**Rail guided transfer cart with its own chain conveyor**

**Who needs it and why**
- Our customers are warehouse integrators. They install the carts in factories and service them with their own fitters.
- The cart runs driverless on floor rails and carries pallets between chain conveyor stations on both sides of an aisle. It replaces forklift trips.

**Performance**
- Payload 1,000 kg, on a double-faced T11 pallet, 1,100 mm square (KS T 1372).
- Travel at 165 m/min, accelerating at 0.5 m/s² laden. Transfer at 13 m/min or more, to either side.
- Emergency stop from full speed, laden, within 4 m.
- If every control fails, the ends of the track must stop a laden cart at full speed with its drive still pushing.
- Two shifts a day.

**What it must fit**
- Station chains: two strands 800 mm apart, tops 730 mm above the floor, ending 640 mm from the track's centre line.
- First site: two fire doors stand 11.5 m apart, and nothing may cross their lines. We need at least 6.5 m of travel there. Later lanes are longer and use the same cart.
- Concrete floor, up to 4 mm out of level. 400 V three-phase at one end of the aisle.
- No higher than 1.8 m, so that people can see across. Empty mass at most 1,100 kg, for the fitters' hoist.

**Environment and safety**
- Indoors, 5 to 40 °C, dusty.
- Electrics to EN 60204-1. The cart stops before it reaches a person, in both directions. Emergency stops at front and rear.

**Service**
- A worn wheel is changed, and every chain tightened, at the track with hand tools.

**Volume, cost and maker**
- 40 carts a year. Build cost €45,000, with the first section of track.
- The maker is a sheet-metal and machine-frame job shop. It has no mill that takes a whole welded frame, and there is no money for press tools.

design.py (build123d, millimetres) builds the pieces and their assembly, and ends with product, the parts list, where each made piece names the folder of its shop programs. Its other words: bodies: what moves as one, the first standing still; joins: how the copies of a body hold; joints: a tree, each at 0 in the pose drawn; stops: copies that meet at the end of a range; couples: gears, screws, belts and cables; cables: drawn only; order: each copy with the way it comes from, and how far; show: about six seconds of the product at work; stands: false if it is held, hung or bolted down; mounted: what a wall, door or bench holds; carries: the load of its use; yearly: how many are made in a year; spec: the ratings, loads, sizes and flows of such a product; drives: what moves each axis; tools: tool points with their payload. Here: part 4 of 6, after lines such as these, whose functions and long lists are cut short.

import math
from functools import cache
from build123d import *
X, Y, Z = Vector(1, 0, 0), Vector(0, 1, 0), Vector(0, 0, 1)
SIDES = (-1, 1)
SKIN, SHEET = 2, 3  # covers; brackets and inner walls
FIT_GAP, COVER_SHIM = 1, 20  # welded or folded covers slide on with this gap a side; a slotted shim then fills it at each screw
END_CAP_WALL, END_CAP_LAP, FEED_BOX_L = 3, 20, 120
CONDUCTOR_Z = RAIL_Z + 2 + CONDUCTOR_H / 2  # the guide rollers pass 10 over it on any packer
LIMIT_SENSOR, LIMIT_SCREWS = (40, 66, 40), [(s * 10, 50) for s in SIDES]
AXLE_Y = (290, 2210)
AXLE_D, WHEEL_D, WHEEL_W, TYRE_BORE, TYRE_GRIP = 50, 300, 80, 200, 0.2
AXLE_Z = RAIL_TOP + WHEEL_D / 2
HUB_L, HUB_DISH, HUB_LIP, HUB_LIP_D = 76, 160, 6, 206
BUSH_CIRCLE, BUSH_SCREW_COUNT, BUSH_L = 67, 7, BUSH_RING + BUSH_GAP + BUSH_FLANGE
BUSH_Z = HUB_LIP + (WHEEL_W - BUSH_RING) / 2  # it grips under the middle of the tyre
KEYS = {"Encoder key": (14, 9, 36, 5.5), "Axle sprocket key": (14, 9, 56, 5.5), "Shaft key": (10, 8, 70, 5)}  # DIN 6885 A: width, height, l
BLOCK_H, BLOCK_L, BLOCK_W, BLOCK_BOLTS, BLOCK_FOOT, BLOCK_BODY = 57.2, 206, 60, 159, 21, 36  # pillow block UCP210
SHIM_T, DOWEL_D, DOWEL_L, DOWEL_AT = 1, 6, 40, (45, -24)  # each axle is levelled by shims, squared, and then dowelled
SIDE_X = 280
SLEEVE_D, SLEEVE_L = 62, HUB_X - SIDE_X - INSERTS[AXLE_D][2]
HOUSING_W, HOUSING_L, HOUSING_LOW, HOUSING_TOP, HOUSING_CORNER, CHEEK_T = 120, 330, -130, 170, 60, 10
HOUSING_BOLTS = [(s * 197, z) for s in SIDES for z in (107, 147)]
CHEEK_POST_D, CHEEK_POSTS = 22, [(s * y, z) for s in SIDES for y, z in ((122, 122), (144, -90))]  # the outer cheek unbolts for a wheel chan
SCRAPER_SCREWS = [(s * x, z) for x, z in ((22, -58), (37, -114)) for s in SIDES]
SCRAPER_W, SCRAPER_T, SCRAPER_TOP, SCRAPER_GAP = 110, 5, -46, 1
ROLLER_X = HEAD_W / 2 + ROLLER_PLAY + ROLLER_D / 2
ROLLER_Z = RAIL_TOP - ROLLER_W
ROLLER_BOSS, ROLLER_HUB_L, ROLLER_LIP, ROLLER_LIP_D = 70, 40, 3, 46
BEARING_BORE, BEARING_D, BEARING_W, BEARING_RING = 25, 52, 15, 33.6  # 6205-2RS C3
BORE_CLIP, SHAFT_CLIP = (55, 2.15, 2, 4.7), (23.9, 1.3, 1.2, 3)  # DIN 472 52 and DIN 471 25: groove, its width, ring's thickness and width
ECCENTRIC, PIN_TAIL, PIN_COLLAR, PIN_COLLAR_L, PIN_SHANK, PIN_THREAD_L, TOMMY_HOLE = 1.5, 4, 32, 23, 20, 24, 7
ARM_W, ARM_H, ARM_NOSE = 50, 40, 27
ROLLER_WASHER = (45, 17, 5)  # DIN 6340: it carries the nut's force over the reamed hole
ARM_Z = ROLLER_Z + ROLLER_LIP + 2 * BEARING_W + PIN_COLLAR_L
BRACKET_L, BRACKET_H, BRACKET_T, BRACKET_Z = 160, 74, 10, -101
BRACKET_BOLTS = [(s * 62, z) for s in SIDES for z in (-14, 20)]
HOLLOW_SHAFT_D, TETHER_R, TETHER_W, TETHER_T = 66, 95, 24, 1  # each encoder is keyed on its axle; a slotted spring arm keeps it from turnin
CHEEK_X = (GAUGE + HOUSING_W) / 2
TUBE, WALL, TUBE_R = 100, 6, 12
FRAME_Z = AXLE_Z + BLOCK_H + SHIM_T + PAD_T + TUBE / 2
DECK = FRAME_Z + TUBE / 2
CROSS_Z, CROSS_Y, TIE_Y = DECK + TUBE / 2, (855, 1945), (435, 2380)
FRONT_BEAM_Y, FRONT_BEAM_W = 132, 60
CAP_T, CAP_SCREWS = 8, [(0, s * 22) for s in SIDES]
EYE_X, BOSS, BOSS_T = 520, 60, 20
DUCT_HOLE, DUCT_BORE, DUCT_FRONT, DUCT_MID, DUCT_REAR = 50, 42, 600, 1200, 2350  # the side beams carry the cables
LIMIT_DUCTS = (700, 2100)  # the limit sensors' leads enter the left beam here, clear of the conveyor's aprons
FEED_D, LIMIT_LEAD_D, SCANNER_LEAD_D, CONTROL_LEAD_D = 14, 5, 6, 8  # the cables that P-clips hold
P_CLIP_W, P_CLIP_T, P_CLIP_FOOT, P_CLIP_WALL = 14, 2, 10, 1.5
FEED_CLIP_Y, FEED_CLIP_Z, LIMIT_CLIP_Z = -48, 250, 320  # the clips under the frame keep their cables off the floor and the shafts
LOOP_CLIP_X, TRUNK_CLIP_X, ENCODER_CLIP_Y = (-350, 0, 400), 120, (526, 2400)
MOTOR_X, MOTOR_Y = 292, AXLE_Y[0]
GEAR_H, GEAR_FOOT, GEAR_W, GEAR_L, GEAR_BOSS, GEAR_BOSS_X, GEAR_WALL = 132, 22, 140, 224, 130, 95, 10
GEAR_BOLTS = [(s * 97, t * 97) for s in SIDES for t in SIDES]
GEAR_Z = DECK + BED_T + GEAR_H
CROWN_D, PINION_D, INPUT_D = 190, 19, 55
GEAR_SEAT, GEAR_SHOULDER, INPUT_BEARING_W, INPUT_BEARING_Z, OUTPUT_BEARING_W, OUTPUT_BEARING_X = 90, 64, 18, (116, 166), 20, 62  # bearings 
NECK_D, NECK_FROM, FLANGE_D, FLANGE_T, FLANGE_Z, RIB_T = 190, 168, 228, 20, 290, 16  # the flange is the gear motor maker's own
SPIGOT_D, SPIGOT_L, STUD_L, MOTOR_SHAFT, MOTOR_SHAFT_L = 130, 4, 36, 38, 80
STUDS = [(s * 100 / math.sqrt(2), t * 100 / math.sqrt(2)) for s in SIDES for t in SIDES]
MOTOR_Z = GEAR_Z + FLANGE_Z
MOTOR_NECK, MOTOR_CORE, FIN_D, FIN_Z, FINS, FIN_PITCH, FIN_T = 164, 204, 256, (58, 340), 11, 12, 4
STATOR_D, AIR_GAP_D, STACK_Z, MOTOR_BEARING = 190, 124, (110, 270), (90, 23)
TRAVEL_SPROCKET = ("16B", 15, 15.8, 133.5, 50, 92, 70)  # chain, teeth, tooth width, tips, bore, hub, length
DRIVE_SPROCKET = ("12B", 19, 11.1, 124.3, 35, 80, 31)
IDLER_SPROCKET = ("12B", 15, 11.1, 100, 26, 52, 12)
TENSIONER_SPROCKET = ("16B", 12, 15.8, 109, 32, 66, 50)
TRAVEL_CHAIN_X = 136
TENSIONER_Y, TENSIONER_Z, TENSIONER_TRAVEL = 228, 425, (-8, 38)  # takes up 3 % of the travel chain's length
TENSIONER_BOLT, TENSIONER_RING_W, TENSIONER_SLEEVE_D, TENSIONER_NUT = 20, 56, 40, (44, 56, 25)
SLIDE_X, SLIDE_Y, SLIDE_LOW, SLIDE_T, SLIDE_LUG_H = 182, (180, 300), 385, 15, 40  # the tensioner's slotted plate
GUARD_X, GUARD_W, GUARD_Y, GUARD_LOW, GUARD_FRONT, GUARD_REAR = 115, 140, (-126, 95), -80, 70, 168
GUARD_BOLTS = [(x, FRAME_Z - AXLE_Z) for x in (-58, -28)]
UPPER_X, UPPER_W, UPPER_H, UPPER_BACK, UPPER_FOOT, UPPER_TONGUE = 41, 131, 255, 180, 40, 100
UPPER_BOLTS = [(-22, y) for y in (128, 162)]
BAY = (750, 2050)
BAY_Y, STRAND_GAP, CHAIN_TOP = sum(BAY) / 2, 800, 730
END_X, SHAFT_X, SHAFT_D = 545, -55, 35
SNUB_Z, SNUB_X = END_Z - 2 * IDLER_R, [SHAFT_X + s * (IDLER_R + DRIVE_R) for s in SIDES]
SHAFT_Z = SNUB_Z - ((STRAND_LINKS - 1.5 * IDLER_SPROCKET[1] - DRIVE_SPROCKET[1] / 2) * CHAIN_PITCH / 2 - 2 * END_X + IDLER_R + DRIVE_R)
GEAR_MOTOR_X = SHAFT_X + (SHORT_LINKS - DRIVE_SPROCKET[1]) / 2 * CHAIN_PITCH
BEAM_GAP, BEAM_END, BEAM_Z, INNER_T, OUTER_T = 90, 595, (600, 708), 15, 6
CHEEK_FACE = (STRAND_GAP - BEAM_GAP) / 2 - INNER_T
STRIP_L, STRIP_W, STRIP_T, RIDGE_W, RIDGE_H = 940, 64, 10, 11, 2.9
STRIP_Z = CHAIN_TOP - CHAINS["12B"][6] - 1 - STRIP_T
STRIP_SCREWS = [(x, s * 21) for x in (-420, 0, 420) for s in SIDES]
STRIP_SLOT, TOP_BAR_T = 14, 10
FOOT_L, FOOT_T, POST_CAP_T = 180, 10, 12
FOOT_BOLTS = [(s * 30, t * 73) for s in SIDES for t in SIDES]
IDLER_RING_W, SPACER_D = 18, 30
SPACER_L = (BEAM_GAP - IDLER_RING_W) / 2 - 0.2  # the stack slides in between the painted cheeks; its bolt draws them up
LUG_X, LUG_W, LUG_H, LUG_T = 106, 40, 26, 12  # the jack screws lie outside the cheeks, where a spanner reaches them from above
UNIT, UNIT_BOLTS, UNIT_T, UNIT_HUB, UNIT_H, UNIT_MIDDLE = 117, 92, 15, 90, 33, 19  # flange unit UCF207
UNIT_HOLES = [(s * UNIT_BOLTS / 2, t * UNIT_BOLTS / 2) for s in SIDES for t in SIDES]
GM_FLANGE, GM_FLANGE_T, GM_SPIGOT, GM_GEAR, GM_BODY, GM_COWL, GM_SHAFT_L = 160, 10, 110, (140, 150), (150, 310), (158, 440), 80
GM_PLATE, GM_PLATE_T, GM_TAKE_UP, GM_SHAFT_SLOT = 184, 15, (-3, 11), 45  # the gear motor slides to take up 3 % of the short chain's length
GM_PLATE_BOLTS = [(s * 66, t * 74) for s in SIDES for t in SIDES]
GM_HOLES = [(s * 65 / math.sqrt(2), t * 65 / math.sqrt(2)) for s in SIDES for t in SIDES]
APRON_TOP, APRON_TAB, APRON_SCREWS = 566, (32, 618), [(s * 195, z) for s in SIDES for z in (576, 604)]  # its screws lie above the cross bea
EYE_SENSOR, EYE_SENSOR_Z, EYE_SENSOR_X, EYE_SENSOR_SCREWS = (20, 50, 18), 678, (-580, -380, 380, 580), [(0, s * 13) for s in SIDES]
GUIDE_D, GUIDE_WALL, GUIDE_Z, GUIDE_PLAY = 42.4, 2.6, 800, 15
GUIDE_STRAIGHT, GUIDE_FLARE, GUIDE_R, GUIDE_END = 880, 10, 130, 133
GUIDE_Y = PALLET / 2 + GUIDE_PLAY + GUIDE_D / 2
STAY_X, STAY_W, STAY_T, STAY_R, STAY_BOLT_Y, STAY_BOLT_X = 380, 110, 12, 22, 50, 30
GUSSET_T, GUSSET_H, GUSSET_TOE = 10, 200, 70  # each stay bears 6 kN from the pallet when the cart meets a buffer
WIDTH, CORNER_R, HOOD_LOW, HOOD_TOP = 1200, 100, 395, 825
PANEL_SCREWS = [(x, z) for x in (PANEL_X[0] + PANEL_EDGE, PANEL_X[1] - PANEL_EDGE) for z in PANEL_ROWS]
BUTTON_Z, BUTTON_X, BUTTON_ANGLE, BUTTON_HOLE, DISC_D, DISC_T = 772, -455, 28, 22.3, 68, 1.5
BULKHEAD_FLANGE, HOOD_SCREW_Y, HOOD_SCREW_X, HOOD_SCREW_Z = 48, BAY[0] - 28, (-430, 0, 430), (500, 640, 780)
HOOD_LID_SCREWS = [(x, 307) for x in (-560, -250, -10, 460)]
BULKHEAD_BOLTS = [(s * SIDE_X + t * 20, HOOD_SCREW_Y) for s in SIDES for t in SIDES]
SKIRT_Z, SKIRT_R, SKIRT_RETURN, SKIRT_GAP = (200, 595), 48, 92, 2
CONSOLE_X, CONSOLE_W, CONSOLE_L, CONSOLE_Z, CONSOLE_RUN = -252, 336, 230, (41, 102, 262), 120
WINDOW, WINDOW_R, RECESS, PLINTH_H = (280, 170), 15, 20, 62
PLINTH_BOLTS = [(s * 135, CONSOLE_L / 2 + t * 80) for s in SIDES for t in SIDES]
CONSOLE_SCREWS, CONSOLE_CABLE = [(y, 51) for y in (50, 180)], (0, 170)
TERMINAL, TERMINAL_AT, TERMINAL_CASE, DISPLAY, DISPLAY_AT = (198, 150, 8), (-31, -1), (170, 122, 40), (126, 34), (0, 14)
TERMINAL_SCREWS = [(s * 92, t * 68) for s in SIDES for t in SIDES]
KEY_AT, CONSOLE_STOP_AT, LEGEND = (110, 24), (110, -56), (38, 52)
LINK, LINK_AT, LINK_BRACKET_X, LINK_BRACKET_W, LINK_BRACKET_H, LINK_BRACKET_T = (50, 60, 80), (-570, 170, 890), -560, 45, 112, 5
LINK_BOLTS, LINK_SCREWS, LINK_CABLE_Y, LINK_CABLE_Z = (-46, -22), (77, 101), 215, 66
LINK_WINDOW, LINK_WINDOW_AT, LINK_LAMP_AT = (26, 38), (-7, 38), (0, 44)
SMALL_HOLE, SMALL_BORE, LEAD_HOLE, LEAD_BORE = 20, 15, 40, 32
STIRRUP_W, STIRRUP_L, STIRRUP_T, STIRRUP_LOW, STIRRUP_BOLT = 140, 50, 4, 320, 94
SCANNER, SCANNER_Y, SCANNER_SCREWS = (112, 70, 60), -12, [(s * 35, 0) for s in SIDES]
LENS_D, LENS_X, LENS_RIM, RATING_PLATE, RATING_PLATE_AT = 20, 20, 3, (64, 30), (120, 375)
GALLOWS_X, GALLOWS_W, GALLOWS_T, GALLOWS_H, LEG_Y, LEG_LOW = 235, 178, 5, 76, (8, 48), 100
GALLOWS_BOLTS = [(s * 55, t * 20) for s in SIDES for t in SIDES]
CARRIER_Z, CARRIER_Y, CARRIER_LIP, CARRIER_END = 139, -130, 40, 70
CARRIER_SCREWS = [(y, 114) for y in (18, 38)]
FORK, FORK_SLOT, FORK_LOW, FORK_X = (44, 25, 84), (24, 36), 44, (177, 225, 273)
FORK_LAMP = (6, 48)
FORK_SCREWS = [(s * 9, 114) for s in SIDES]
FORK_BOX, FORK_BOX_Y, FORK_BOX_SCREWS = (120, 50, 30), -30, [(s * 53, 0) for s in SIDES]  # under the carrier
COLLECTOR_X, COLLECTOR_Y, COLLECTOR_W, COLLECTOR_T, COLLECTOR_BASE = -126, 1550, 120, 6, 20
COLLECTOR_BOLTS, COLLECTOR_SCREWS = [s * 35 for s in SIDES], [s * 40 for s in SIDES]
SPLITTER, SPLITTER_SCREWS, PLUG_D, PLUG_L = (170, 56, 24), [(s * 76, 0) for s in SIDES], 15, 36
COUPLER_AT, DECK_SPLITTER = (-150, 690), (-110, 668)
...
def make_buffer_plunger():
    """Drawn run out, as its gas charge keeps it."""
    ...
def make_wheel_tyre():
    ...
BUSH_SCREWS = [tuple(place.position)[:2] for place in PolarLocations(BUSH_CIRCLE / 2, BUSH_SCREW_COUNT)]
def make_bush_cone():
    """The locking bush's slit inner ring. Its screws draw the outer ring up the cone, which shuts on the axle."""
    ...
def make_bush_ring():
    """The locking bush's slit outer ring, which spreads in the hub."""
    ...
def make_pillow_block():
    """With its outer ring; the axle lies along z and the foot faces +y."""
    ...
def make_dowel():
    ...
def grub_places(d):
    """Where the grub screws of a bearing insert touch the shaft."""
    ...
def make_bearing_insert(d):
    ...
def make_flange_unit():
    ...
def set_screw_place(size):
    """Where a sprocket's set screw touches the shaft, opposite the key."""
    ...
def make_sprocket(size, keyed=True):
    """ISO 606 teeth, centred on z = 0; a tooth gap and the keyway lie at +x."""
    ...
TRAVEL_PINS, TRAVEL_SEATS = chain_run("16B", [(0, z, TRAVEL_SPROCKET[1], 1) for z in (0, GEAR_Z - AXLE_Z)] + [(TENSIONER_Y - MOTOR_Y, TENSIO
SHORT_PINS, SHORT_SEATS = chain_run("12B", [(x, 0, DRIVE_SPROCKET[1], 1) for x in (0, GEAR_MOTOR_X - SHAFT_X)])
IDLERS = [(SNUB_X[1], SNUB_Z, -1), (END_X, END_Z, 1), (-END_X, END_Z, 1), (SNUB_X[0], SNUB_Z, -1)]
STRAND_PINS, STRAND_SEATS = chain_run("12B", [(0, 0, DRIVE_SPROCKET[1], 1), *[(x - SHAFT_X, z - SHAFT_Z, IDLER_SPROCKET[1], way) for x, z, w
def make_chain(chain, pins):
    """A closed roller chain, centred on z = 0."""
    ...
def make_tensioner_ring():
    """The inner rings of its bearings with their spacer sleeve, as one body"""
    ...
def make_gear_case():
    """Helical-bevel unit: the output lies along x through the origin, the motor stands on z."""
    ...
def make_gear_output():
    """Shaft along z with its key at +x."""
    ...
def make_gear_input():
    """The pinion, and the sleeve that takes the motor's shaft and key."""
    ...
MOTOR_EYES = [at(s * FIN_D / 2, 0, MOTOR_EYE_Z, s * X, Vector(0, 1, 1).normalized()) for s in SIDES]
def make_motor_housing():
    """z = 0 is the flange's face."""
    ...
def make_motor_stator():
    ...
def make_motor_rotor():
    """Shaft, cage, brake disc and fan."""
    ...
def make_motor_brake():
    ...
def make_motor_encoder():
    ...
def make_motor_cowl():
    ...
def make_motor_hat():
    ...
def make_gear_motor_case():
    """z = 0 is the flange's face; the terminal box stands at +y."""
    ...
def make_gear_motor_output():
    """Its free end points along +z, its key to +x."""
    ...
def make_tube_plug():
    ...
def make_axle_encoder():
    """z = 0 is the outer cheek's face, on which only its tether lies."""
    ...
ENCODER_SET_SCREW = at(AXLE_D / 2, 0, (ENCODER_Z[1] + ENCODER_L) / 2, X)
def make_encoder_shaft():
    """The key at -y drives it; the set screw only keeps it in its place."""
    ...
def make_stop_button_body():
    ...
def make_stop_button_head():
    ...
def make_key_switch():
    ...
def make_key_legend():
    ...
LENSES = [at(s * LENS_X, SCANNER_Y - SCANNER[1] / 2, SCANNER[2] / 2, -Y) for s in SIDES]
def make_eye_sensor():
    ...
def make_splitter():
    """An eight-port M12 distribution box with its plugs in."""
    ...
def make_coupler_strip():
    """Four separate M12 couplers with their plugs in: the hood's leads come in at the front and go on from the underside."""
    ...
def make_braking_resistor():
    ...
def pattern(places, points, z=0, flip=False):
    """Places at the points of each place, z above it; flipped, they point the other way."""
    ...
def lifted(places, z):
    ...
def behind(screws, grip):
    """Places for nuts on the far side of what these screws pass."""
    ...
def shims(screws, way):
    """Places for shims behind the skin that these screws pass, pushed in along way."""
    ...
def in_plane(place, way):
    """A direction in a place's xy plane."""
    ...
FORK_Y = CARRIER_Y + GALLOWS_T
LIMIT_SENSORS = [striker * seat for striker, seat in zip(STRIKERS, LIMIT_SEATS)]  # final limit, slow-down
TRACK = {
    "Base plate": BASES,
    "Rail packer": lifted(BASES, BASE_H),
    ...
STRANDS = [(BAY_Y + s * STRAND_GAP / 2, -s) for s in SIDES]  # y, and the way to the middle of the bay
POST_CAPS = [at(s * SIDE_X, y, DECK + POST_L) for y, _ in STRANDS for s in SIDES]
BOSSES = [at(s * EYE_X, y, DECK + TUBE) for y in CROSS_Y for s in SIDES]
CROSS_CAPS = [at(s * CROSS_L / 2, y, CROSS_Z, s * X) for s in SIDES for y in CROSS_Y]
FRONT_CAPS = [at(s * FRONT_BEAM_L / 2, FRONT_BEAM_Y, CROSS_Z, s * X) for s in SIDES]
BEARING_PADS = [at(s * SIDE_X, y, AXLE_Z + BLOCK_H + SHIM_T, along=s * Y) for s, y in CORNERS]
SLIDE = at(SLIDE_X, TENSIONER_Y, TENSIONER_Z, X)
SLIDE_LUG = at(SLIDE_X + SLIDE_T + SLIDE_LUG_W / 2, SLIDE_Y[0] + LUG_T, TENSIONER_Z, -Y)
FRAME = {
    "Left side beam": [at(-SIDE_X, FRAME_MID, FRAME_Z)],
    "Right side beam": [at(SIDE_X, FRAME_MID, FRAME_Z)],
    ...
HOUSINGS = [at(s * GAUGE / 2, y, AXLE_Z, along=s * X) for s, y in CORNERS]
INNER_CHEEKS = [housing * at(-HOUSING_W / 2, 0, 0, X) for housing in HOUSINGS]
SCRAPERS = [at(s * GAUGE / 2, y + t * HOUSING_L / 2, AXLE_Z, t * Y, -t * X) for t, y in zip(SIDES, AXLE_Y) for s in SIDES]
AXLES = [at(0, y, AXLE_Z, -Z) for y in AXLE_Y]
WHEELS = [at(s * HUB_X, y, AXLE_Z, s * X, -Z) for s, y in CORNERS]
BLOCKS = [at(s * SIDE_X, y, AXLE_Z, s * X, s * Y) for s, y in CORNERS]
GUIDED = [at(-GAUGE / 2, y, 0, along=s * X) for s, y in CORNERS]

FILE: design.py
ROLLER_PLATES = [place * at(HOUSING_W / 2, 0, AXLE_Z + BRACKET_Z, X) for place in GUIDED]

ROLLER_ARMS = pattern(GUIDED, [(ROLLER_X, 0)], ARM_Z)
ROLLERS = pattern(GUIDED, [(ROLLER_X, ECCENTRIC)], ROLLER_Z)
ROLLER_BEARINGS = [roller * Pos(0, 0, ROLLER_LIP + k * BEARING_W) for roller in ROLLERS for k in range(2)]
AXLE_ENCODERS = [at(-CHEEK_X, y, AXLE_Z, -X, -Y) for y in AXLE_Y]


def key_places(shaft, d, keys):
    return [shaft * Pos(x, 0, d / 2 - KEYS[name][3]) for name, x in keys]


def set_screws(name, seats):
    return lifted(seats, SCREWS[name][2])


RUNNING_GEAR = {
    "Inner cheek": INNER_CHEEKS,
    "Outer cheek": [housing * at(HOUSING_W / 2 - CHEEK_T, 0, 0, X) for housing in HOUSINGS],
    "Wheel guard": HOUSINGS,
    "Cheek post": pattern(INNER_CHEEKS, CHEEK_POSTS, CHEEK_T),
    "Cheek bolt": pattern(INNER_CHEEKS, CHEEK_POSTS, HOUSING_W),
    "Housing bolt": pattern(INNER_CHEEKS, HOUSING_BOLTS, CHEEK_T),
    "Rail scraper": SCRAPERS,
    "Scraper holder": lifted(SCRAPERS, SCRAPER_T),
    "Scraper screw": pattern(SCRAPERS, SCRAPER_SCREWS, SCRAPER_T + SHEET),
    "Scraper clinch nut": pattern(SCRAPERS, SCRAPER_SCREWS, -SHEET, True),
    "Drive axle": AXLES[:1],
    "Idle axle": AXLES[1:],
    "Encoder key": [place for axle in AXLES for place in key_places(axle, AXLE_D, IDLE_AXLE_KEYS)],
    "Axle sprocket key": key_places(AXLES[0], AXLE_D, DRIVE_AXLE_KEYS[1:]),
    "Pillow block": BLOCKS,
    "Pillow block insert": BLOCKS,
    "Block grub screw": set_screws("Block grub screw", [place * grub for place in BLOCKS for grub in grub_places(AXLE_D)]),
    "Bearing bolt": [place * at(s * BLOCK_BOLTS / 2, BLOCK_H - BLOCK_FOOT, 0, -Y) for place in BLOCKS for s in SIDES],
    "Bearing shim": lifted(BEARING_PADS, -SHIM_T),
    "Bearing dowel": pattern(BEARING_PADS, [DOWEL_AT], -SHIM_T - BLOCK_FOOT),
    "Axle sleeve": lifted(WHEELS, -SLEEVE_L),
    "Wheel hub": WHEELS,
    "Wheel tyre": lifted(WHEELS, HUB_LIP),
    "Locking bush cone": lifted(WHEELS, BUSH_Z),
    "Locking bush ring": lifted(WHEELS, BUSH_Z),
    "Bush screw": pattern(WHEELS, BUSH_SCREWS, BUSH_Z + BUSH_L),
    "Axle encoder": AXLE_ENCODERS,
    "Encoder hollow shaft": AXLE_ENCODERS,
    "Encoder set screw": set_screws("Encoder set screw", [place * ENCODER_SET_SCREW for place in AXLE_ENCODERS]),
    "Encoder screw": pattern(AXLE_ENCODERS, [(0, TETHER_R)], TETHER_T),
    "Roller plate": ROLLER_PLATES,
    "Roller arm": ROLLER_ARMS,
    "Bracket bolt": pattern(ROLLER_PLATES, BRACKET_BOLTS, BRACKET_T),
    "Roller hub": ROLLERS,
    "Roller tread": ROLLERS,
    "Roller bearing inner ring": ROLLER_BEARINGS,
    "Roller bearing outer ring": ROLLER_BEARINGS,
    "Bore circlip": lifted(ROLLERS, BEARING_TOP),
    "Shaft circlip": lifted(ROLLERS, ROLLER_LIP - SHAFT_CLIP[2]),
    "Roller pin": lifted(ROLLERS, BEARING_TOP),
    "Roller washer": lifted(ROLLER_ARMS, ARM_H),
    "Roller nut": lifted(ROLLER_ARMS, ARM_H + ROLLER_WASHER[2]),
    "Pin set screw": set_screws("Pin set screw", [arm * at(PIN_SHANK / 2 - 0.02, 0, ARM_H / 2, X) for arm in ROLLER_ARMS]),
}

GEAR, MOTOR = at(MOTOR_X, MOTOR_Y, GEAR_Z), at(MOTOR_X, MOTOR_Y, MOTOR_Z)
TRAVEL_CHAIN = at(TRAVEL_CHAIN_X, MOTOR_Y, AXLE_Z, X)
TRAVEL_SPROCKETS = [at(TRAVEL_CHAIN_X, MOTOR_Y, z, -X, in_plane(TRAVEL_CHAIN, TRAVEL_SEATS[k])) for k, z in enumerate((AXLE_Z, GEAR_Z))]
TENSIONER = at(TRAVEL_CHAIN_X, TENSIONER_Y, TENSIONER_Z, -X, in_plane(TRAVEL_CHAIN, TRAVEL_SEATS[2]))
GUARD, UPPER_GUARD = at(GUARD_X, MOTOR_Y, AXLE_Z), at(UPPER_X, MOTOR_Y, DECK)
TRAVEL_DRIVE = {
    "Gear case": [GEAR],
    "Gear output shaft": [TRAVEL_SPROCKETS[1] * Pos(0, 0, TRAVEL_CHAIN_X - MOTOR_X)],
    "Gear output bearing": [GEAR * at(s * OUTPUT_BEARING_X, 0, 0, s * X) for s in SIDES],
    "Gear input pinion": [GEAR],
    "Gear input bearing": [GEAR * Pos(0, 0, z) for z in INPUT_BEARING_Z],
    "Gear bolt": pattern([GEAR], GEAR_BOLTS, GEAR_FOOT - GEAR_H),
    "Travel sprocket": TRAVEL_SPROCKETS,
    "Travel chain": [TRAVEL_CHAIN],
    "Tensioner sprocket": [TENSIONER],
    "Tensioner inner ring": [TENSIONER],
    "Tensioner bolt": lifted([TENSIONER], TENSIONER_RING_W / 2),
    "Tensioner nut": lifted([SLIDE], SLIDE_T),
    "Chain guard": [GUARD],
    "Chain guard side": [GUARD * at(x, 0, 0, X) for x in (-GUARD_W / 2, GUARD_W / 2 - SHEET)],
    "Guard bolt": pattern([GUARD * at(0, GUARD_Y[1], 0, -Y)], GUARD_BOLTS, SHEET),
    "Upper chain guard": [UPPER_GUARD],
    "Upper guard bolt": pattern([UPPER_GUARD], UPPER_BOLTS, SHEET),
    **{name: [MOTOR] for name in ("Motor housing", "Motor stator", "Motor rotor", "Motor brake", "Motor encoder", "Motor cowl", "Motor encoder cowl")},
    "Motor bearing": [MOTOR * Pos(0, 0, z) for z in (FIN_Z[0] - MOTOR_BEARING[1], FIN_Z[1] - 4)],
    "Motor eye bolt": [MOTOR * eye for eye in MOTOR_EYES],
    "Motor nut": pattern([MOTOR], STUDS, FLANGE_T),
}

STRAND_CHAINS = [at(SHAFT_X, y, SHAFT_Z, -Y) for y, _ in STRANDS]
SHORT_CHAIN = at(SHAFT_X, BAY_Y + SHORT_CHAIN_Y, SHAFT_Z, -Y)
IDLER_PLACES = [at(x, y, z, -Y, in_plane(SHORT_CHAIN, STRAND_SEATS[k + 1])) for y, _ in STRANDS for k, (x, z, _) in enumerate(IDLERS)]
SHAFT = at(SHAFT_X, BAY_Y, SHAFT_Z, -Z, Y)
MOTOR_SPROCKET = at(GEAR_MOTOR_X, BAY_Y + SHORT_CHAIN_Y, SHAFT_Z, Y, in_plane(SHORT_CHAIN, SHORT_SEATS[1]))
DRIVE_SPROCKETS = [*[at(SHAFT_X, y, SHAFT_Z, -s * Y, -Z) for y, s in STRANDS], at(SHAFT_X, BAY_Y + SHORT_CHAIN_Y, SHAFT_Z, Y, -Z), MOTOR_SPROCKET]
UNITS = [at(SHAFT_X, BAY_Y - s * CHEEK_FACE, SHAFT_Z, s * Y, -s * X) for _, s in STRANDS]
MOTOR_PLATE = at(GEAR_MOTOR_X, BAY_Y + CHEEK_FACE, SHAFT_Z, -Y)
GEAR_MOTOR = MOTOR_PLATE * Pos(0, 0, GM_PLATE_T)
STRIPS = [at(0, y, STRIP_Z) for y, _ in STRANDS]
TAKE_UPS = [at(SNUB_X[1], y + way * (BEAM_GAP / 2 + t), SNUB_Z, way * Y) for y, s in STRANDS for way, t in ((-s, OUTER_T), (s, INNER_T))]  # on the outer face of each cheek
LUGS = [at(LUG_X, place.position.Y, SNUB_Z, X) for place in lifted(TAKE_UPS, LUG_W / 2)]
APRONS = [at(0, y - s * (BEAM_GAP / 2 + OUTER_T), 0, along=s * X) for y, s in STRANDS]
EYE_SENSORS = [at(x, BAY_Y - CHEEK_FACE, EYE_SENSOR_Z, Y, -X) for x in EYE_SENSOR_X]
COUPLER_STRIP, DECK_BOX = at(COUPLER_AT[0], BAY[0] - SHEET, COUPLER_AT[1], -Y), at(DECK_SPLITTER[0], BAY_Y - CHEEK_FACE, DECK_SPLITTER[1], Y, -X)
JACK_L = SCREWS["Tension screw"][2]
GUIDES = [at(0, BAY_Y + s * GUIDE_Y, GUIDE_Z, along=-s * X) for s in SIDES]
FLARE = Vector(math.cos(math.radians(GUIDE_FLARE)), -math.sin(math.radians(GUIDE_FLARE)))
GUIDE_TIP = Vector(GUIDE_STRAIGHT / 2 - GUIDE_R * FLARE.Y, GUIDE_R * (FLARE.X - 1)) + FLARE * GUIDE_END
STAYS = pattern(GUIDES, [(s * STAY_X, 0) for s in SIDES], -STAY_H)
CONVEYOR = {
    "Drive cheek": [at(0, y + s * (BEAM_GAP + INNER_T) / 2 + INNER_T / 2, 0, -Y) for y, s in STRANDS],
    "Plain cheek": [at(0, y - s * (BEAM_GAP + OUTER_T) / 2 + OUTER_T / 2, 0, -Y) for y, s in STRANDS],
    "Top bar": lifted(STRIPS, -TOP_BAR_T),
    "Beam foot": lifted(POST_CAPS, POST_CAP_T),
    "Foot bolt": pattern(POST_CAPS, FOOT_BOLTS, POST_CAP_T + FOOT_T),
    "Tension lug": LUGS,
    "Tension screw": lifted(LUGS, SNUB_X[1] + SPACER_D / 2 + JACK_L - LUG_X) + pattern([SLIDE_LUG], SLIDE_JACK, SLIDE_LUG.position.Y - TENSIONER_Y + TENSIONER_NUT[0] / 2 + JACK_L),
    "Tension nut": lifted(LUGS, LUG_T) + pattern([SLIDE_LUG], SLIDE_JACK, LUG_T),
    "Wear strip": STRIPS,
    "Strip screw": pattern(STRIPS, STRIP_SCREWS, STRIP_T),
    "Idler sprocket": IDLER_PLACES,
    "Idler inner ring": IDLER_PLACES,
    "Idler spacer": [place * Pos(0, 0, z) for place in IDLER_PLACES for z in (IDLER_RING_W / 2, -IDLER_RING_W / 2 - SPACER_L)] + TAKE_UPS,  # the jack screws push the outer ones
    "Idler bolt": [at(x, y - s * (BEAM_GAP / 2 + OUTER_T), z, -s * Y) for y, s in STRANDS for x, z, _ in IDLERS[1:]],
    "Take-up bolt": lifted(TAKE_UPS[::2], SPACER_L),
    "Idler nut": [at(x, BAY_Y - s * (CHEEK_FACE - SPACER_L * (x == SNUB_X[1])), z, s * Y) for _, s in STRANDS for x, z, _ in IDLERS],
    "Conveyor shaft": [SHAFT],
    "Shaft key": key_places(SHAFT, SHAFT_D, SHAFT_KEYS),
    "Flange unit": UNITS,
    "Flange unit insert": lifted(UNITS, UNIT_MIDDLE),
    "Unit grub screw": set_screws("Unit grub screw", [place * grub for place in lifted(UNITS, UNIT_MIDDLE) for grub in grub_places(SHAFT_D)]),
    "Unit bolt": pattern(UNITS, UNIT_HOLES, UNIT_T),
    "Drive sprocket": DRIVE_SPROCKETS,
    "Sprocket set screw": set_screws("Sprocket set screw", [place * set_screw_place(TRAVEL_SPROCKET) for place in TRAVEL_SPROCKETS] + [place * set_screw_place(DRIVE_SPROCKET) for place in DRIVE_SPROCKETS]),
    "Gear motor case": [GEAR_MOTOR],
    "Gear motor output": [MOTOR_SPROCKET * Pos(0, 0, CHEEK_FACE - GM_PLATE_T - SHORT_CHAIN_Y)],
    "Gear motor bolt": pattern([GEAR_MOTOR], GM_HOLES, GM_FLANGE_T),
    "Motor plate": [MOTOR_PLATE],
    "Motor plate bolt": pattern([MOTOR_PLATE], GM_PLATE_BOLTS, GM_PLATE_T),
    "Short chain": [SHORT_CHAIN],
    "Conveyor chain": STRAND_CHAINS,
    "Drive apron": APRONS,
    "Apron screw": pattern([apron * at(up=-Y) for apron in APRONS], APRON_SCREWS, SKIN),
    "Photoelectric sensor": EYE_SENSORS,
    "Eye sensor screw": pattern(EYE_SENSORS, EYE_SENSOR_SCREWS, EYE_SENSOR[2]),
    "Load guide": GUIDES,
    "Tube plug": [guide * at(s * GUIDE_TIP.X, GUIDE_TIP.Y, 0, Vector(s * FLARE.X, FLARE.Y), Z) for guide in GUIDES for s in SIDES],
    "Guide stay": STAYS,
    "Stay gusset": [stay * at(-GUSSET_T / 2, 0, 0, X) for stay in STAYS],
    "Stay bolt": pattern(STAYS, [(s * STAY_BOLT_X, STAY_BOLT_Y) for s in SIDES], STAY_T),
    "Lifting eye": lifted(BOSSES, BOSS_T),
}

TOP = at(z=HOOD_TOP)
CONSOLE = at(CONSOLE_X, 0, HOOD_TOP)
DESK_FACE = CONSOLE * DESK * Pos(0, 0, -RECESS)
OPERATOR = DESK_FACE * Pos(*TERMINAL_AT)
REAR_BUTTON, SOUNDER = (at(0, BAY[1] + CABINET_L, DECK + z, Y, -X) for z in (REAR_BUTTON_Z, SOUNDER_Z))
STOP_BUTTONS = [*lifted(BUTTONS, DISC_T), DESK_FACE * Pos(*CONSOLE_STOP_AT), REAR_BUTTON * Pos(0, 0, DISC_T)]
KEY_SWITCH = DESK_FACE * Pos(*KEY_AT, DISC_T)
CORNER_SAG = CORNER_R - SKIN - math.sqrt((CORNER_R - SKIN) ** 2 - 14.5 ** 2)
LINK_BRACKET, OPTICAL_LINK = at(LINK_BRACKET_X, LINK_AT[1], HOOD_TOP), at(*LINK_AT, -Y)
STIRRUPS = [at(0, FRONT_BEAM_Y, STIRRUP_LOW), at(0, TIE_Y[1], STIRRUP_LOW - TUBE, along=-X)]
GALLOWS, JUNCTION = at(GALLOWS_X, GALLOWS_Y, CROSS_Z), at(GALLOWS_X, FORK_BOX_Y, CARRIER_Z - GALLOWS_T, -Z)
FORKS = [at(x, FORK_Y, FORK_LOW) for x in FORK_X]
COLLECTOR = at(COLLECTOR_X, COLLECTOR_Y, CONDUCTOR_Z)
BRAKING_RESISTOR = at(RESISTOR_AT[0], BAY[0] - SHEET, RESISTOR_AT[1], -Y)
TOP_SCREWS = pattern([TOP], [(x, HOOD_SCREW_Y) for x in HOOD_SCREW_X], SKIN)
SEAM_SCREWS = pattern([TOP], HOOD_LID_SCREWS, SKIN)
SIDE_SCREWS = [at(s * WIDTH / 2, HOOD_SCREW_Y, z, s * X) for s in SIDES for z in HOOD_SCREW_Z]
SHELL_SCREWS = [CONSOLE * at(s * CONSOLE_W / 2, y, z, s * X) for s in SIDES for y, z in CONSOLE_SCREWS]
FRONT_BOLTS = pattern(FRONT_CAPS, CAP_SCREWS, CAP_T + FIT_GAP + SKIN)
LINK_BRACKET_BOLTS = [(0, y) for y in LINK_BOLTS]
CABLE_CLIPS = [*[at(x, FRONT_BEAM_Y, DECK + TUBE, along=-Y) for x in LOOP_CLIP_X], at(TRUNK_CLIP_X, FRONT_BEAM_Y, DECK + TUBE, along=Y),
               at(-SIDE_X, ENCODER_CLIP_Y[0], DECK, along=Y), at(-SIDE_X, ENCODER_CLIP_Y[1], DECK - TUBE, -Z, Y)]
FEED_CLIP = at(COLLECTOR_X, COLLECTOR_Y + FEED_CLIP_Y, FEED_CLIP_Z, -X, -Z)
LIMIT_CLIPS = pattern(LIMIT_SENSORS, [LIMIT_CLIP_SCREW], 0)
SCANNER_CLIP = at(-STIRRUP_BOLT, TIE_Y[0], DECK - TUBE, -Z)  # in a stirrup hole that the front tie beam has to spare
COVERS = {
    "Bulkhead": [at(0, BAY[0], DECK)],
    "Bulkhead bolt": pattern([at(z=DECK)], BULKHEAD_BOLTS, SHEET),
    "Bulkhead clinch nut": behind(TOP_SCREWS, SKIN + SHEET) + behind(SIDE_SCREWS, SKIN + FIT_GAP + SHEET),
    "Resistor clinch nut": pattern([BRAKING_RESISTOR], RESISTOR_SCREWS, -SHEET, True),
    "Splitter clinch nut": pattern([COUPLER_STRIP], SPLITTER_SCREWS, -SHEET, True),
    "Cable clip": CABLE_CLIPS,
    "Feed cable clip": [FEED_CLIP],
    "Limit cable clip": LIMIT_CLIPS,
    "Scanner cable clip": [SCANNER_CLIP],
    "Cable clip screw": lifted([*CABLE_CLIPS, FEED_CLIP, *LIMIT_CLIPS, SCANNER_CLIP], P_CLIP_T),
    "Braking resistor": [BRAKING_RESISTOR],
    "Resistor screw": pattern([BRAKING_RESISTOR], RESISTOR_SCREWS, SHEET),
    "Coupler strip": [COUPLER_STRIP],
    "Distribution box": [DECK_BOX],
    "Splitter screw": pattern([COUPLER_STRIP, DECK_BOX], SPLITTER_SCREWS, SPLITTER[2]),
    "Beam grommet": [place for s in SIDES for place in (at(s * SIDE_X, DUCT_FRONT, DECK), at(s * SIDE_X, DUCT_REAR, DECK), at(s * (SIDE_X - TUBE / 2), DUCT_MID, FRAME_Z, -s * X))]
                    + [at(TUBE / 2 - SIDE_X, y, FRAME_Z, X) for y in LIMIT_DUCTS],
    "Side skirt": [at(s * WIDTH / 2, BAY_Y, SKIRT_Z[0], along=s * X) for s in SIDES],
    "Cover bolt": pattern(CROSS_CAPS, CAP_SCREWS, CAP_T + SKIN) + FRONT_BOLTS,
    "Cover shim": shims(SHELL_SCREWS, Z) + shims(FRONT_BOLTS, -Y) + shims(SIDE_SCREWS, Y),
    "Hood": [at(z=HOOD_LOW)],
    "Hood top": [at(z=HOOD_TOP - SHEET)],
    "Hood corner": [at(z=HOOD_TOP - SHEET)],
    "Hood lid": [TOP],
    "Hood screw": SIDE_SCREWS + TOP_SCREWS + SEAM_SCREWS,
    "Top clinch nut": pattern([CONSOLE], PLINTH_BOLTS, -SHEET, True) + pattern([LINK_BRACKET], LINK_BRACKET_BOLTS, -SHEET, True) + behind(SEAM_SCREWS[:-1], SKIN + SHEET),
    "Corner clinch nut": behind(SEAM_SCREWS[-1:], SKIN + SHEET),
    "Hood clinch nut": pattern([at(up=-Y)], PANEL_SCREWS, -SKIN, True),
    "Service panel": [TOP],
    "Panel screw": pattern([at(up=-Y)], PANEL_SCREWS, SKIN),
    "Motor grommet": pattern([TOP], [MOTOR_HOLE], SKIN),
    "Small grommet": pattern([TOP], [CONSOLE_HOLE, LINK_HOLE]),
    "Yellow disc": [*BUTTONS, REAR_BUTTON],
    "Stop button body": STOP_BUTTONS,
    "Stop button head": STOP_BUTTONS,
    "Key switch": [KEY_SWITCH],
    "Key legend plate": [DESK_FACE * Pos(*KEY_AT)],
    "Warning sounder": [SOUNDER],
    "Ring nut": behind([BUTTONS[0], BUTTONS[1] * Pos(0, 0, -CORNER_SAG), STOP_BUTTONS[2], REAR_BUTTON, DESK_FACE * Pos(*KEY_AT), SOUNDER], SKIN),
    "Contact block": [*STOP_BUTTONS, KEY_SWITCH],
    "Console plinth": [CONSOLE],
    "Plinth screw": pattern([CONSOLE], PLINTH_BOLTS, SHEET),
    "Console shell": [CONSOLE],
    "Console side": [CONSOLE * at(x, 0, 0, X) for x in (-CONSOLE_W / 2, CONSOLE_IN / 2)],
    "Console panel": lifted([DESK_FACE], -SKIN),
    "Console screw": SHELL_SCREWS,
    "Plinth clinch nut": behind(SHELL_SCREWS, SKIN + FIT_GAP + SHEET),
    "Operator terminal": [OPERATOR],
    "Terminal display": [OPERATOR * Pos(*DISPLAY_AT, TERMINAL[2] - 1)],
    "Terminal screw": pattern([OPERATOR], TERMINAL_SCREWS, -SKIN, True),
    "Link bracket": [LINK_BRACKET],
    "Link bracket screw": pattern([LINK_BRACKET], LINK_BRACKET_BOLTS, LINK_BRACKET_T),
    "Optical link": [OPTICAL_LINK],
    "Optical link window": [OPTICAL_LINK * Pos(*LINK_WINDOW_AT, LINK[1])],
    "Optical link lamp": [OPTICAL_LINK * Pos(*LINK_LAMP_AT, LINK[1] + 1)],
    "Link screw": [at(LINK_AT[0], LINK_AT[1] + LINK_BRACKET_T, HOOD_TOP + z, Y) for z in LINK_SCREWS],
    "Sensor stirrup": STIRRUPS,
    "Stirrup bolt": pattern(STIRRUPS, [(s * STIRRUP_BOLT, 0) for s in SIDES], DECK - STIRRUP_LOW - STIRRUP_T, True),
    "Obstacle sensor": lifted(STIRRUPS, STIRRUP_T),
    "Obstacle sensor lens": [place * lens for place in lifted(STIRRUPS, STIRRUP_T) for lens in LENSES],
    "Rating plate": [at(RATING_PLATE_AT[0], MOTOR_Y + GUARD_Y[0], RATING_PLATE_AT[1], -Y)],
    "Scanner screw": pattern(STIRRUPS, SCANNER_SCREWS, 0, True),
    "Sensor gallows": [GALLOWS],
    "Gallows bolt": pattern([GALLOWS * at(up=-Y)], GALLOWS_BOLTS, GALLOWS_T),
    "Fork carrier": [at(GALLOWS_X, 0, CARRIER_Z)],
    "Carrier screw": [at(GALLOWS_X + s * GALLOWS_W / 2, y, z, s * X) for s in SIDES for y, z in CARRIER_SCREWS],
    "Fork sensor": FORKS,
    "Fork lamp": [fork * at(FORK_LAMP[0], 0, FORK_LAMP[1], -Y) for fork in FORKS],
    "Fork screw": [fork * at(x, FORK[1], z - FORK_LOW, Y) for fork in FORKS for x, z in FORK_SCREWS],
    "Fork junction box": [JUNCTION],
    "Fork box screw": pattern([JUNCTION], FORK_BOX_SCREWS, -GALLOWS_T, True),
    "Limit sensor": LIMIT_SENSORS,
    "Limit sensor screw": pattern(LIMIT_SENSORS, LIMIT_SCREWS, LIMIT_SENSOR[2]),
    "Collector bracket": [at(COLLECTOR_X, COLLECTOR_Y, DECK - TUBE)],
    "Collector bolt": [at(-SIDE_X, COLLECTOR_Y + y, DECK - TUBE - COLLECTOR_T, -Z) for y in COLLECTOR_BOLTS],
    "Current collector": [COLLECTOR],
    "Collector screw": [COLLECTOR * at(COLLECTOR_T, y, 0, X) for y in COLLECTOR_SCREWS],
}

BOX = at(0, BAY[1], DECK)


def mounted(x, z, out=0):
    """A place on the mounting plate."""
    return BOX * at(x, MOUNT_Y + out, z, Y, -X)


DIN_RAILS = [mounted(DIN_X, z) for z in DIN_Z]
DOORS = [BOX * at(s * sum(OPENING_X) / 2, CABINET_L, sum(OPENING_Z) / 2, Y, s * X) for s in SIDES]
HINGES = [BOX * at(s * (OPENING_X[1] + DOOR_LAP + HINGE_D / 2), CABINET_L + HINGE_D / 2, sum(OPENING_Z) / 2 + t * HINGE_Z) for s in SIDES for t in SIDES]
LOCKS = pattern(DOORS, [(LOCK_X, 0)], DOOR_DEPTH)
FILTERS = [BOX * at(s * (CABINET_W / 2 + SKIN), *FAN_AT, s * X, s * Y) for s in SIDES]
CABINET_FAN = FILTERS[0] * at(0, 0, -FILTER_DEPTH, -Z)
MAIN_SWITCH = BOX * at(ISOLATOR_AT[0], CABINET_L, ISOLATOR_AT[1], Y, -X)

EARTH_SCREWS = [mounted(*EARTH_AT), *[at(-SIDE_X, y, DECK, along=Y) for y in (BAY[1] + FRAME_EARTH_Y, *HOOD_EARTH_Y)]]
EARTH_STUDS = [*[BOX * at(s * CABINET_W / 2, y, SIDE_EARTH_Z, -s * X, -Z) for s in SIDES for y in SIDE_EARTH_Y], *[at(*place.position, -Y, -Z) for place in pattern(DOORS, [(DOOR_EARTH_X, 0)], DOOR_DEPTH - SKIN)],
               BOX * at(*LID_EARTH_AT, LID_Z, -Z), *[at(HOOD_EARTH_X, y, z, -Z, Y) for y, z in zip(HOOD_EARTH_Y, (HOOD_TOP - SHEET, HOOD_TOP))]]  # cabinet sides, doors, cabinet lid, hood top, hood lid
EARTH_LUGS = EARTH_SCREWS + lifted(EARTH_STUDS, EARTH_WASHER[2])
CABINET = {
    "Cabinet shell": [BOX],
    "Cabinet side": [BOX * at(x, 0, 0, X) for x in (-CABINET_W / 2 - SKIN, CABINET_W / 2)],
    "Mounting plate": [BOX],
    "Plate standoff": [BOX * at(x, 0, z, Y) for x, z in MOUNT_SCREWS],
    "Mounting plate screw": [mounted(x, z) for x, z in MOUNT_SCREWS],
    "Cabinet bolt": pattern([BOX], CABINET_BOLTS, SKIN),
    "Cabinet clinch nut": pattern([BOX], LID_SCREWS, CABINET_H - SKIN, True) + pattern([BOX * at(up=-Y)], LIP_SCREWS, -SKIN, True),
    "Cabinet lid": lifted([BOX], LID_Z),
    "Lid gasket": [BOX * Pos(0, CABINET_L / 2, LID_Z)],
    "Lid screw": pattern([BOX], LID_SCREWS, LID_Z + SKIN) + pattern([BOX * at(up=-Y)], LIP_SCREWS, SKIN),
    "Cabinet door": DOORS,
    "Door gasket": lifted(DOORS, DOOR_DEPTH - SKIN),
    "Hinge lower half": HINGES,
    "Hinge upper half": [place * Rot(0, 0, math.copysign(90, -place.position.X)) for place in HINGES],
    "Lock barrel": LOCKS,
    "Lock plug": LOCKS,
    "Lock cam": lifted(LOCKS, -LOCK_GRIP - CAM_T),
    "Cam screw": pattern(LOCKS, [(0, 0)], -LOCK_GRIP - CAM_T, True),
    "Lock nut": pattern(LOCKS, [(0, 0)], -SKIN, True),
    "DIN rail": DIN_RAILS,
    "Rail screw": pattern(DIN_RAILS, [(x, 0) for x in DIN_SCREWS], 1) + pattern([mounted(*WIREWAY_AT)], WIREWAY_SCREWS, WIREWAY_T),
    "Wiring duct": [mounted(*WIREWAY_AT)],
    **{name: [mounted(x, DIN_Z[rail]) for x, rail in places] for name, (_, places) in DEVICES.items()},
    **{name: [mounted(*place)] for name, (_, place) in INVERTERS.items()},
    "Inverter screw": [screw for size, place in INVERTERS.values() for screw in pattern([mounted(*place)], inverter_screws(size), SHEET)],
    "Board spacer": pattern([mounted(*BOARD_AT)], BOARD_HOLES),
    "Interface board": [mounted(*BOARD_AT, SPACER_H)],
    "Board screw": pattern([mounted(*BOARD_AT, SPACER_H)], BOARD_HOLES, BOARD_T),
    "Earth lug": EARTH_LUGS,
    "Earth screw": lifted(EARTH_SCREWS, LUG_RING_T),
    "Earth stud": EARTH_STUDS,
    "Earth washer": EARTH_STUDS,
    "Earth nut": lifted(EARTH_STUDS, EARTH_WASHER[2] + LUG_RING_T),
    "Earth clinch nut": behind(EARTH_LUGS[:1], MOUNT_T),
    "Cabinet fan": [CABINET_FAN],
    "Fan screw": pattern([CABINET_FAN], FAN_HOLES, FAN_T),
    "Air filter": FILTERS,
    "Filter mat": lifted(FILTERS, -FILTER_MAT[1]),
    "Filter gasket": lifted(FILTERS, FILTER_GROOVE),
    "Filter screw": pattern(FILTERS, FILTER_SCREWS, FILTER_T),
    "Filter clinch nut": pattern(FILTERS, FILTER_SCREWS, -SKIN, True),
    "Floor grommet": pattern([BOX], [FLOOR_HOLE_AT], SKIN),
    "Isolator body": pattern([MAIN_SWITCH], [(0, 0)], -SKIN, True),
    "Isolator handle": [MAIN_SWITCH],
    "Isolator screw": pattern([MAIN_SWITCH], ISOLATOR_SCREWS, 6),
}
CART = FRAME | RUNNING_GEAR | TRAVEL_DRIVE | CONVEYOR | COVERS | CABINET
PLACES = TRACK | CART


def copies(name, piece):
    return [place * piece for place in PLACES[name]]


def screws(name):
    return copies(name, make_screw(*SCREWS[name]))


def nuts(name):
    return copies(name, make_nut(NUTS[name]) if name in NUTS else make_clinch_nut(CLINCH_NUTS[name]))


if __name__ == "__main__":
    assembly = Compound(children=[
        *copies("Base plate", make_base_plate()),  # Base plate
        *copies("Rail packer", make_rail_packer()),  # Rail packer
        *copies("Rail", make_rail()),  # Rail
        *copies("Rail clip", make_rail_clip()),  # Rail clip
        *screws("Clip bolt"),  # Clip bolt
        *copies("Conductor hanger", make_conductor_hanger()),  # Conductor hanger
        *screws("Hanger screw"),  # Hanger screw
        *copies("Conductor housing", make_conductor_housing()),  # Conductor housing
        *copies("Conductor bar", make_conductor_bar()),  # Conductor bar
        *copies("Conductor end cap", make_conductor_end(END_CAP_WALL)),  # Conductor end cap
        *copies("Conductor feed", make_conductor_end(FEED_BOX_L)),  # Conductor feed
        *copies("End stop", make_end_stop()),  # End stop
        *copies("Buffer body", make_buffer_body()),  # Buffer body
        *copies("Buffer plunger", make_buffer_plunger()),  # Buffer plunger
        *screws("Buffer bolt"),  # Buffer bolt
        *copies("Vane anchor", make_vane_anchor()),  # Vane anchor
        *copies("Vane packer", make_vane_packer()),  # Vane packer
        *copies("Limit vane", make_limit_vane()),  # Limit vane
        *copies("Slowdown vane", make_slowdown_vane()),  # Slowdown vane
        *copies("Vane nut", make_flange_nut(8)),  # Vane nut
        *copies("Station flag", make_station_flag()),  # Station flag
        *copies("Left side beam", make_left_side_beam()),  # Left side beam
        *copies("Right side beam", make_right_side_beam()),  # Right side beam
        *copies("Tie beam", make_tie_beam()),  # Tie beam
        *copies("Front beam", make_front_beam()),  # Front beam
        *copies("Cross beam", make_cross_beam()),  # Cross beam
        *copies("Stay pad", make_stay_pad()),  # Stay pad
        *copies("Striker", make_striker()),  # Striker
        *copies("Conveyor post", make_conveyor_post()),  # Conveyor post
        *copies("Post cap", make_post_cap()),  # Post cap
        *copies("Beam cap", make_beam_cap()),  # Beam cap
        *copies("Front beam cap", make_front_beam_cap()),  # Front beam cap
        *copies("Bearing pad", make_bearing_pad()),  # Bearing pad
        *copies("Side pad", make_side_pad()),  # Side pad
        *copies("Lifting boss", make_lifting_boss()),  # Lifting boss
        *copies("Gear bed", make_gear_bed()),  # Gear bed
        *copies("Tensioner plate", make_tensioner_plate()),  # Tensioner plate
        *copies("Tensioner lug", make_tensioner_lug()),  # Tensioner lug
        *copies("Inner cheek", make_inner_cheek()),  # Inner cheek
        *copies("Outer cheek", make_outer_cheek()),  # Outer cheek
        *copies("Wheel guard", make_wheel_guard()),  # Wheel guard
        *copies("Cheek post", make_cheek_post()),  # Cheek post
        *screws("Cheek bolt"),  # Cheek bolt
        *screws("Housing bolt"),  # Housing bolt
        *copies("Rail scraper", make_rail_scraper()),  # Rail scraper
        *copies("Scraper holder", make_scraper_holder()),  # Scraper holder
        *screws("Scraper screw"),  # Scraper screw
        *nuts("Scraper clinch nut"),  # Scraper clinch nut
        *copies("Drive axle", make_drive_axle()),  # Drive axle
        *copies("Idle axle", make_idle_axle()),  # Idle axle
        *copies("Encoder key", make_key("Encoder key")),  # Encoder key
        *copies("Axle sprocket key", make_key("Axle sprocket key")),  # Axle sprocket key
        *copies("Pillow block", make_pillow_block()),  # Pillow block
        *copies("Pillow block insert", make_bearing_insert(AXLE_D)),  # Pillow block insert
        *screws("Block grub screw"),  # Block grub screw
        *screws("Bearing bolt"),  # Bearing bolt
        *copies("Bearing shim", make_bearing_shim()),  # Bearing shim
        *copies("Bearing dowel", make_dowel()),  # Bearing dowel
        *copies("Axle sleeve", make_axle_sleeve()),  # Axle sleeve
        *copies("Wheel hub", make_wheel_hub()),  # Wheel hub
        *copies("Wheel tyre", make_wheel_tyre()),  # Wheel tyre
        *copies("Locking bush cone", make_bush_cone()),  # Locking bush cone
        *copies("Locking bush ring", make_bush_ring()),  # Locking bush ring
        *screws("Bush screw"),  # Bush screw
        *copies("Axle encoder", make_axle_encoder()),  # Axle encoder
        *copies("Encoder hollow shaft", make_encoder_shaft()),  # Encoder hollow shaft
        *screws("Encoder set screw"),  # Encoder set screw
        *screws("Encoder screw"),  # Encoder screw
        *copies("Roller plate", make_roller_plate()),  # Roller plate
        *copies("Roller arm", make_roller_arm()),  # Roller arm
        *screws("Bracket bolt"),  # Bracket bolt
        *copies("Roller hub", make_roller_hub()),  # Roller hub
        *copies("Roller tread", make_roller_tread()),  # Roller tread
        *copies("Roller bearing inner ring", ring(BEARING_RING, BEARING_BORE, 0, BEARING_W)),  # Roller bearing inner ring
        *copies("Roller bearing outer ring", ring(BEARING_D, BEARING_RING + 0.1, 0, BEARING_W)),  # Roller bearing outer ring
        *copies("Bore circlip", make_circlip(BORE_CLIP, True)),  # Bore circlip
        *copies("Shaft circlip", make_circlip(SHAFT_CLIP, False)),  # Shaft circlip
        *copies("Roller pin", make_roller_pin()),  # Roller pin
        *copies("Roller washer", washer(*ROLLER_WASHER)),  # Roller washer
        *nuts("Roller nut"),  # Roller nut
        *screws("Pin set screw"),  # Pin set screw
        *copies("Gear case", make_gear_case()),  # Gear case
        *copies("Gear output shaft", make_gear_output()),  # Gear output shaft
        *copies("Gear output bearing", ring(GEAR_SEAT, AXLE_D + 0.05, 0, OUTPUT_BEARING_W)),  # Gear output bearing
        *copies("Gear input pinion", make_gear_input()),  # Gear input pinion
        *copies("Gear input bearing", ring(GEAR_SEAT, INPUT_D + 0.05, 0, INPUT_BEARING_W)),  # Gear input bearing
        *screws("Gear bolt"),  # Gear bolt
        *copies("Travel sprocket", make_sprocket(TRAVEL_SPROCKET)),  # Travel sprocket
        *copies("Travel chain", make_chain("16B", TRAVEL_PINS)),  # Travel chain
        *copies("Tensioner sprocket", make_sprocket(TENSIONER_SPROCKET, False)),  # Tensioner sprocket
        *copies("Tensioner inner ring", make_tensioner_ring()),  # Tensioner inner ring
        *screws("Tensioner bolt"),  # Tensioner bolt
        *copies("Tensioner nut", make_tensioner_nut()),  # Tensioner nut
        *copies("Chain guard", make_chain_guard()),  # Chain guard
        *copies("Chain guard side", make_chain_guard_side()),  # Chain guard side
        *screws("Guard bolt"),  # Guard bolt
        *copies("Upper chain guard", make_upper_chain_guard()),  # Upper chain guard
        *screws("Upper guard bolt"),  # Upper guard bolt
        *copies("Motor housing", make_motor_housing()),  # Motor housing
        *copies("Motor stator", make_motor_stator()),  # Motor stator
        *copies("Motor rotor", make_motor_rotor()),  # Motor rotor
        *copies("Motor brake", make_motor_brake()),  # Motor brake
        *copies("Motor encoder", make_motor_encoder()),  # Motor encoder
        *copies("Motor cowl", make_motor_cowl()),  # Motor cowl
        *copies("Motor encoder cowl", make_motor_hat()),  # Motor encoder cowl
        *copies("Motor bearing", ring(MOTOR_BEARING[0], MOTOR_SHAFT + 0.1, 0, MOTOR_BEARING[1])),  # Motor bearing
        *copies("Motor eye bolt", make_eye_bolt(10)),  # Motor eye bolt
        *nuts("Motor nut"),  # Motor nut
        *copies("Drive cheek", make_drive_cheek()),  # Drive cheek
        *copies("Plain cheek", make_plain_cheek()),  # Plain cheek
        *copies("Top bar", make_top_bar()),  # Top bar
        *copies("Beam foot", make_beam_foot()),  # Beam foot
        *screws("Foot bolt"),  # Foot bolt
        *copies("Tension lug", make_tension_lug()),  # Tension lug
        *screws("Tension screw"),  # Tension screw
        *nuts("Tension nut"),  # Tension nut
        *copies("Wear strip", make_wear_strip()),  # Wear strip
        *screws("Strip screw"),  # Strip screw
        *copies("Idler sprocket", make_sprocket(IDLER_SPROCKET, False)),  # Idler sprocket
        *copies("Idler inner ring", ring(IDLER_SPROCKET[4] - 0.1, 16.1, *both(IDLER_RING_W))),  # Idler inner ring
        *copies("Idler spacer", make_idler_spacer()),  # Idler spacer
        *screws("Idler bolt"),  # Idler bolt
        *screws("Take-up bolt"),  # Take-up bolt
        *nuts("Idler nut"),  # Idler nut
        *copies("Conveyor shaft", make_conveyor_shaft()),  # Conveyor shaft
        *copies("Shaft key", make_key("Shaft key")),  # Shaft key
        *copies("Flange unit", make_flange_unit()),  # Flange unit
        *copies("Flange unit insert", make_bearing_insert(SHAFT_D)),  # Flange unit insert
        *screws("Unit grub screw"),  # Unit grub screw
        *screws("Unit bolt"),  # Unit bolt
        *copies("Drive sprocket", make_sprocket(DRIVE_SPROCKET)),  # Drive sprocket
        *screws("Sprocket set screw"),  # Sprocket set screw
        *copies("Gear motor case", make_gear_motor_case()),  # Gear motor case
        *copies("Gear motor output", make_gear_motor_output()),  # Gear motor output
        *screws("Gear motor bolt"),  # Gear motor bolt
        *copies("Motor plate", make_motor_plate()),  # Motor plate
        *screws("Motor plate bolt"),  # Motor plate bolt
        *copies("Short chain", make_chain("12B", SHORT_PINS)),  # Short chain
        *copies("Conveyor chain", make_chain("12B", STRAND_PINS)),  # Conveyor chain
        *copies("Drive apron", make_drive_apron()),  # Drive apron
        *screws("Apron screw"),  # Apron screw
        *copies("Photoelectric sensor", make_eye_sensor()),  # Photoelectric sensor
        *screws("Eye sensor screw"),  # Eye sensor screw
        *copies("Load guide", make_load_guide()),  # Load guide
        *copies("Tube plug", make_tube_plug()),  # Tube plug
        *copies("Guide stay", make_guide_stay()),  # Guide stay
        *copies("Stay gusset", make_stay_gusset()),  # Stay gusset
        *screws("Stay bolt"),  # Stay bolt
        *copies("Lifting eye", make_eye_bolt(16)),  # Lifting eye
        *copies("Bulkhead", make_bulkhead()),  # Bulkhead
        *screws("Bulkhead bolt"),  # Bulkhead bolt
        *nuts("Bulkhead clinch nut"),  # Bulkhead clinch nut
        *nuts("Resistor clinch nut"),  # Resistor clinch nut
        *nuts("Splitter clinch nut"),  # Splitter clinch nut
        *copies("Cable clip", make_cable_clip(CONTROL_LEAD_D)),  # Cable clip
        *copies("Feed cable clip", make_cable_clip(FEED_D)),  # Feed cable clip
        *copies("Limit cable clip", make_cable_clip(LIMIT_LEAD_D)),  # Limit cable clip
        *copies("Scanner cable clip", make_cable_clip(SCANNER_LEAD_D)),  # Scanner cable clip
        *screws("Cable clip screw"),  # Cable clip screw
        *copies("Braking resistor", make_braking_resistor()),  # Braking resistor
        *screws("Resistor screw"),  # Resistor screw
        *copies("Coupler strip", make_coupler_strip()),  # Coupler strip
        *copies("Distribution box", make_splitter()),  # Distribution box
        *screws("Splitter screw"),  # Splitter screw
        *copies("Beam grommet", make_grommet(DUCT_HOLE, DUCT_BORE, WALL)),  # Beam grommet
        *copies("Side skirt", make_side_skirt()),  # Side skirt
        *screws("Cover bolt"),  # Cover bolt
        *copies("Cover shim", make_cover_shim()),  # Cover shim
        *copies("Hood", make_hood()),  # Hood
        *copies("Hood top", make_hood_top()),  # Hood top
        *copies("Hood corner", make_hood_corner()),  # Hood corner
        *copies("Hood lid", make_hood_lid()),  # Hood lid
        *screws("Hood screw"),  # Hood screw
        *nuts("Top clinch nut"),  # Top clinch nut
        *nuts("Corner clinch nut"),  # Corner clinch nut
        *nuts("Hood clinch nut"),  # Hood clinch nut
        *copies("Service panel", make_service_panel()),  # Service panel
        *screws("Panel screw"),  # Panel screw
        *copies("Motor grommet", make_grommet(LEAD_HOLE, LEAD_BORE, SKIN)),  # Motor grommet
        *copies("Small grommet", make_grommet(SMALL_HOLE, SMALL_BORE, SHEET)),  # Small grommet
        *copies("Yellow disc", ring(DISC_D, BUTTON_HOLE, 0, DISC_T)),  # Yellow disc
        *copies("Stop button body", make_stop_button_body()),  # Stop button body
        *copies("Stop button head", make_stop_button_head()),  # Stop button head
        *copies("Key switch", make_key_switch()),  # Key switch
        *copies("Key legend plate", make_key_legend()),  # Key legend plate
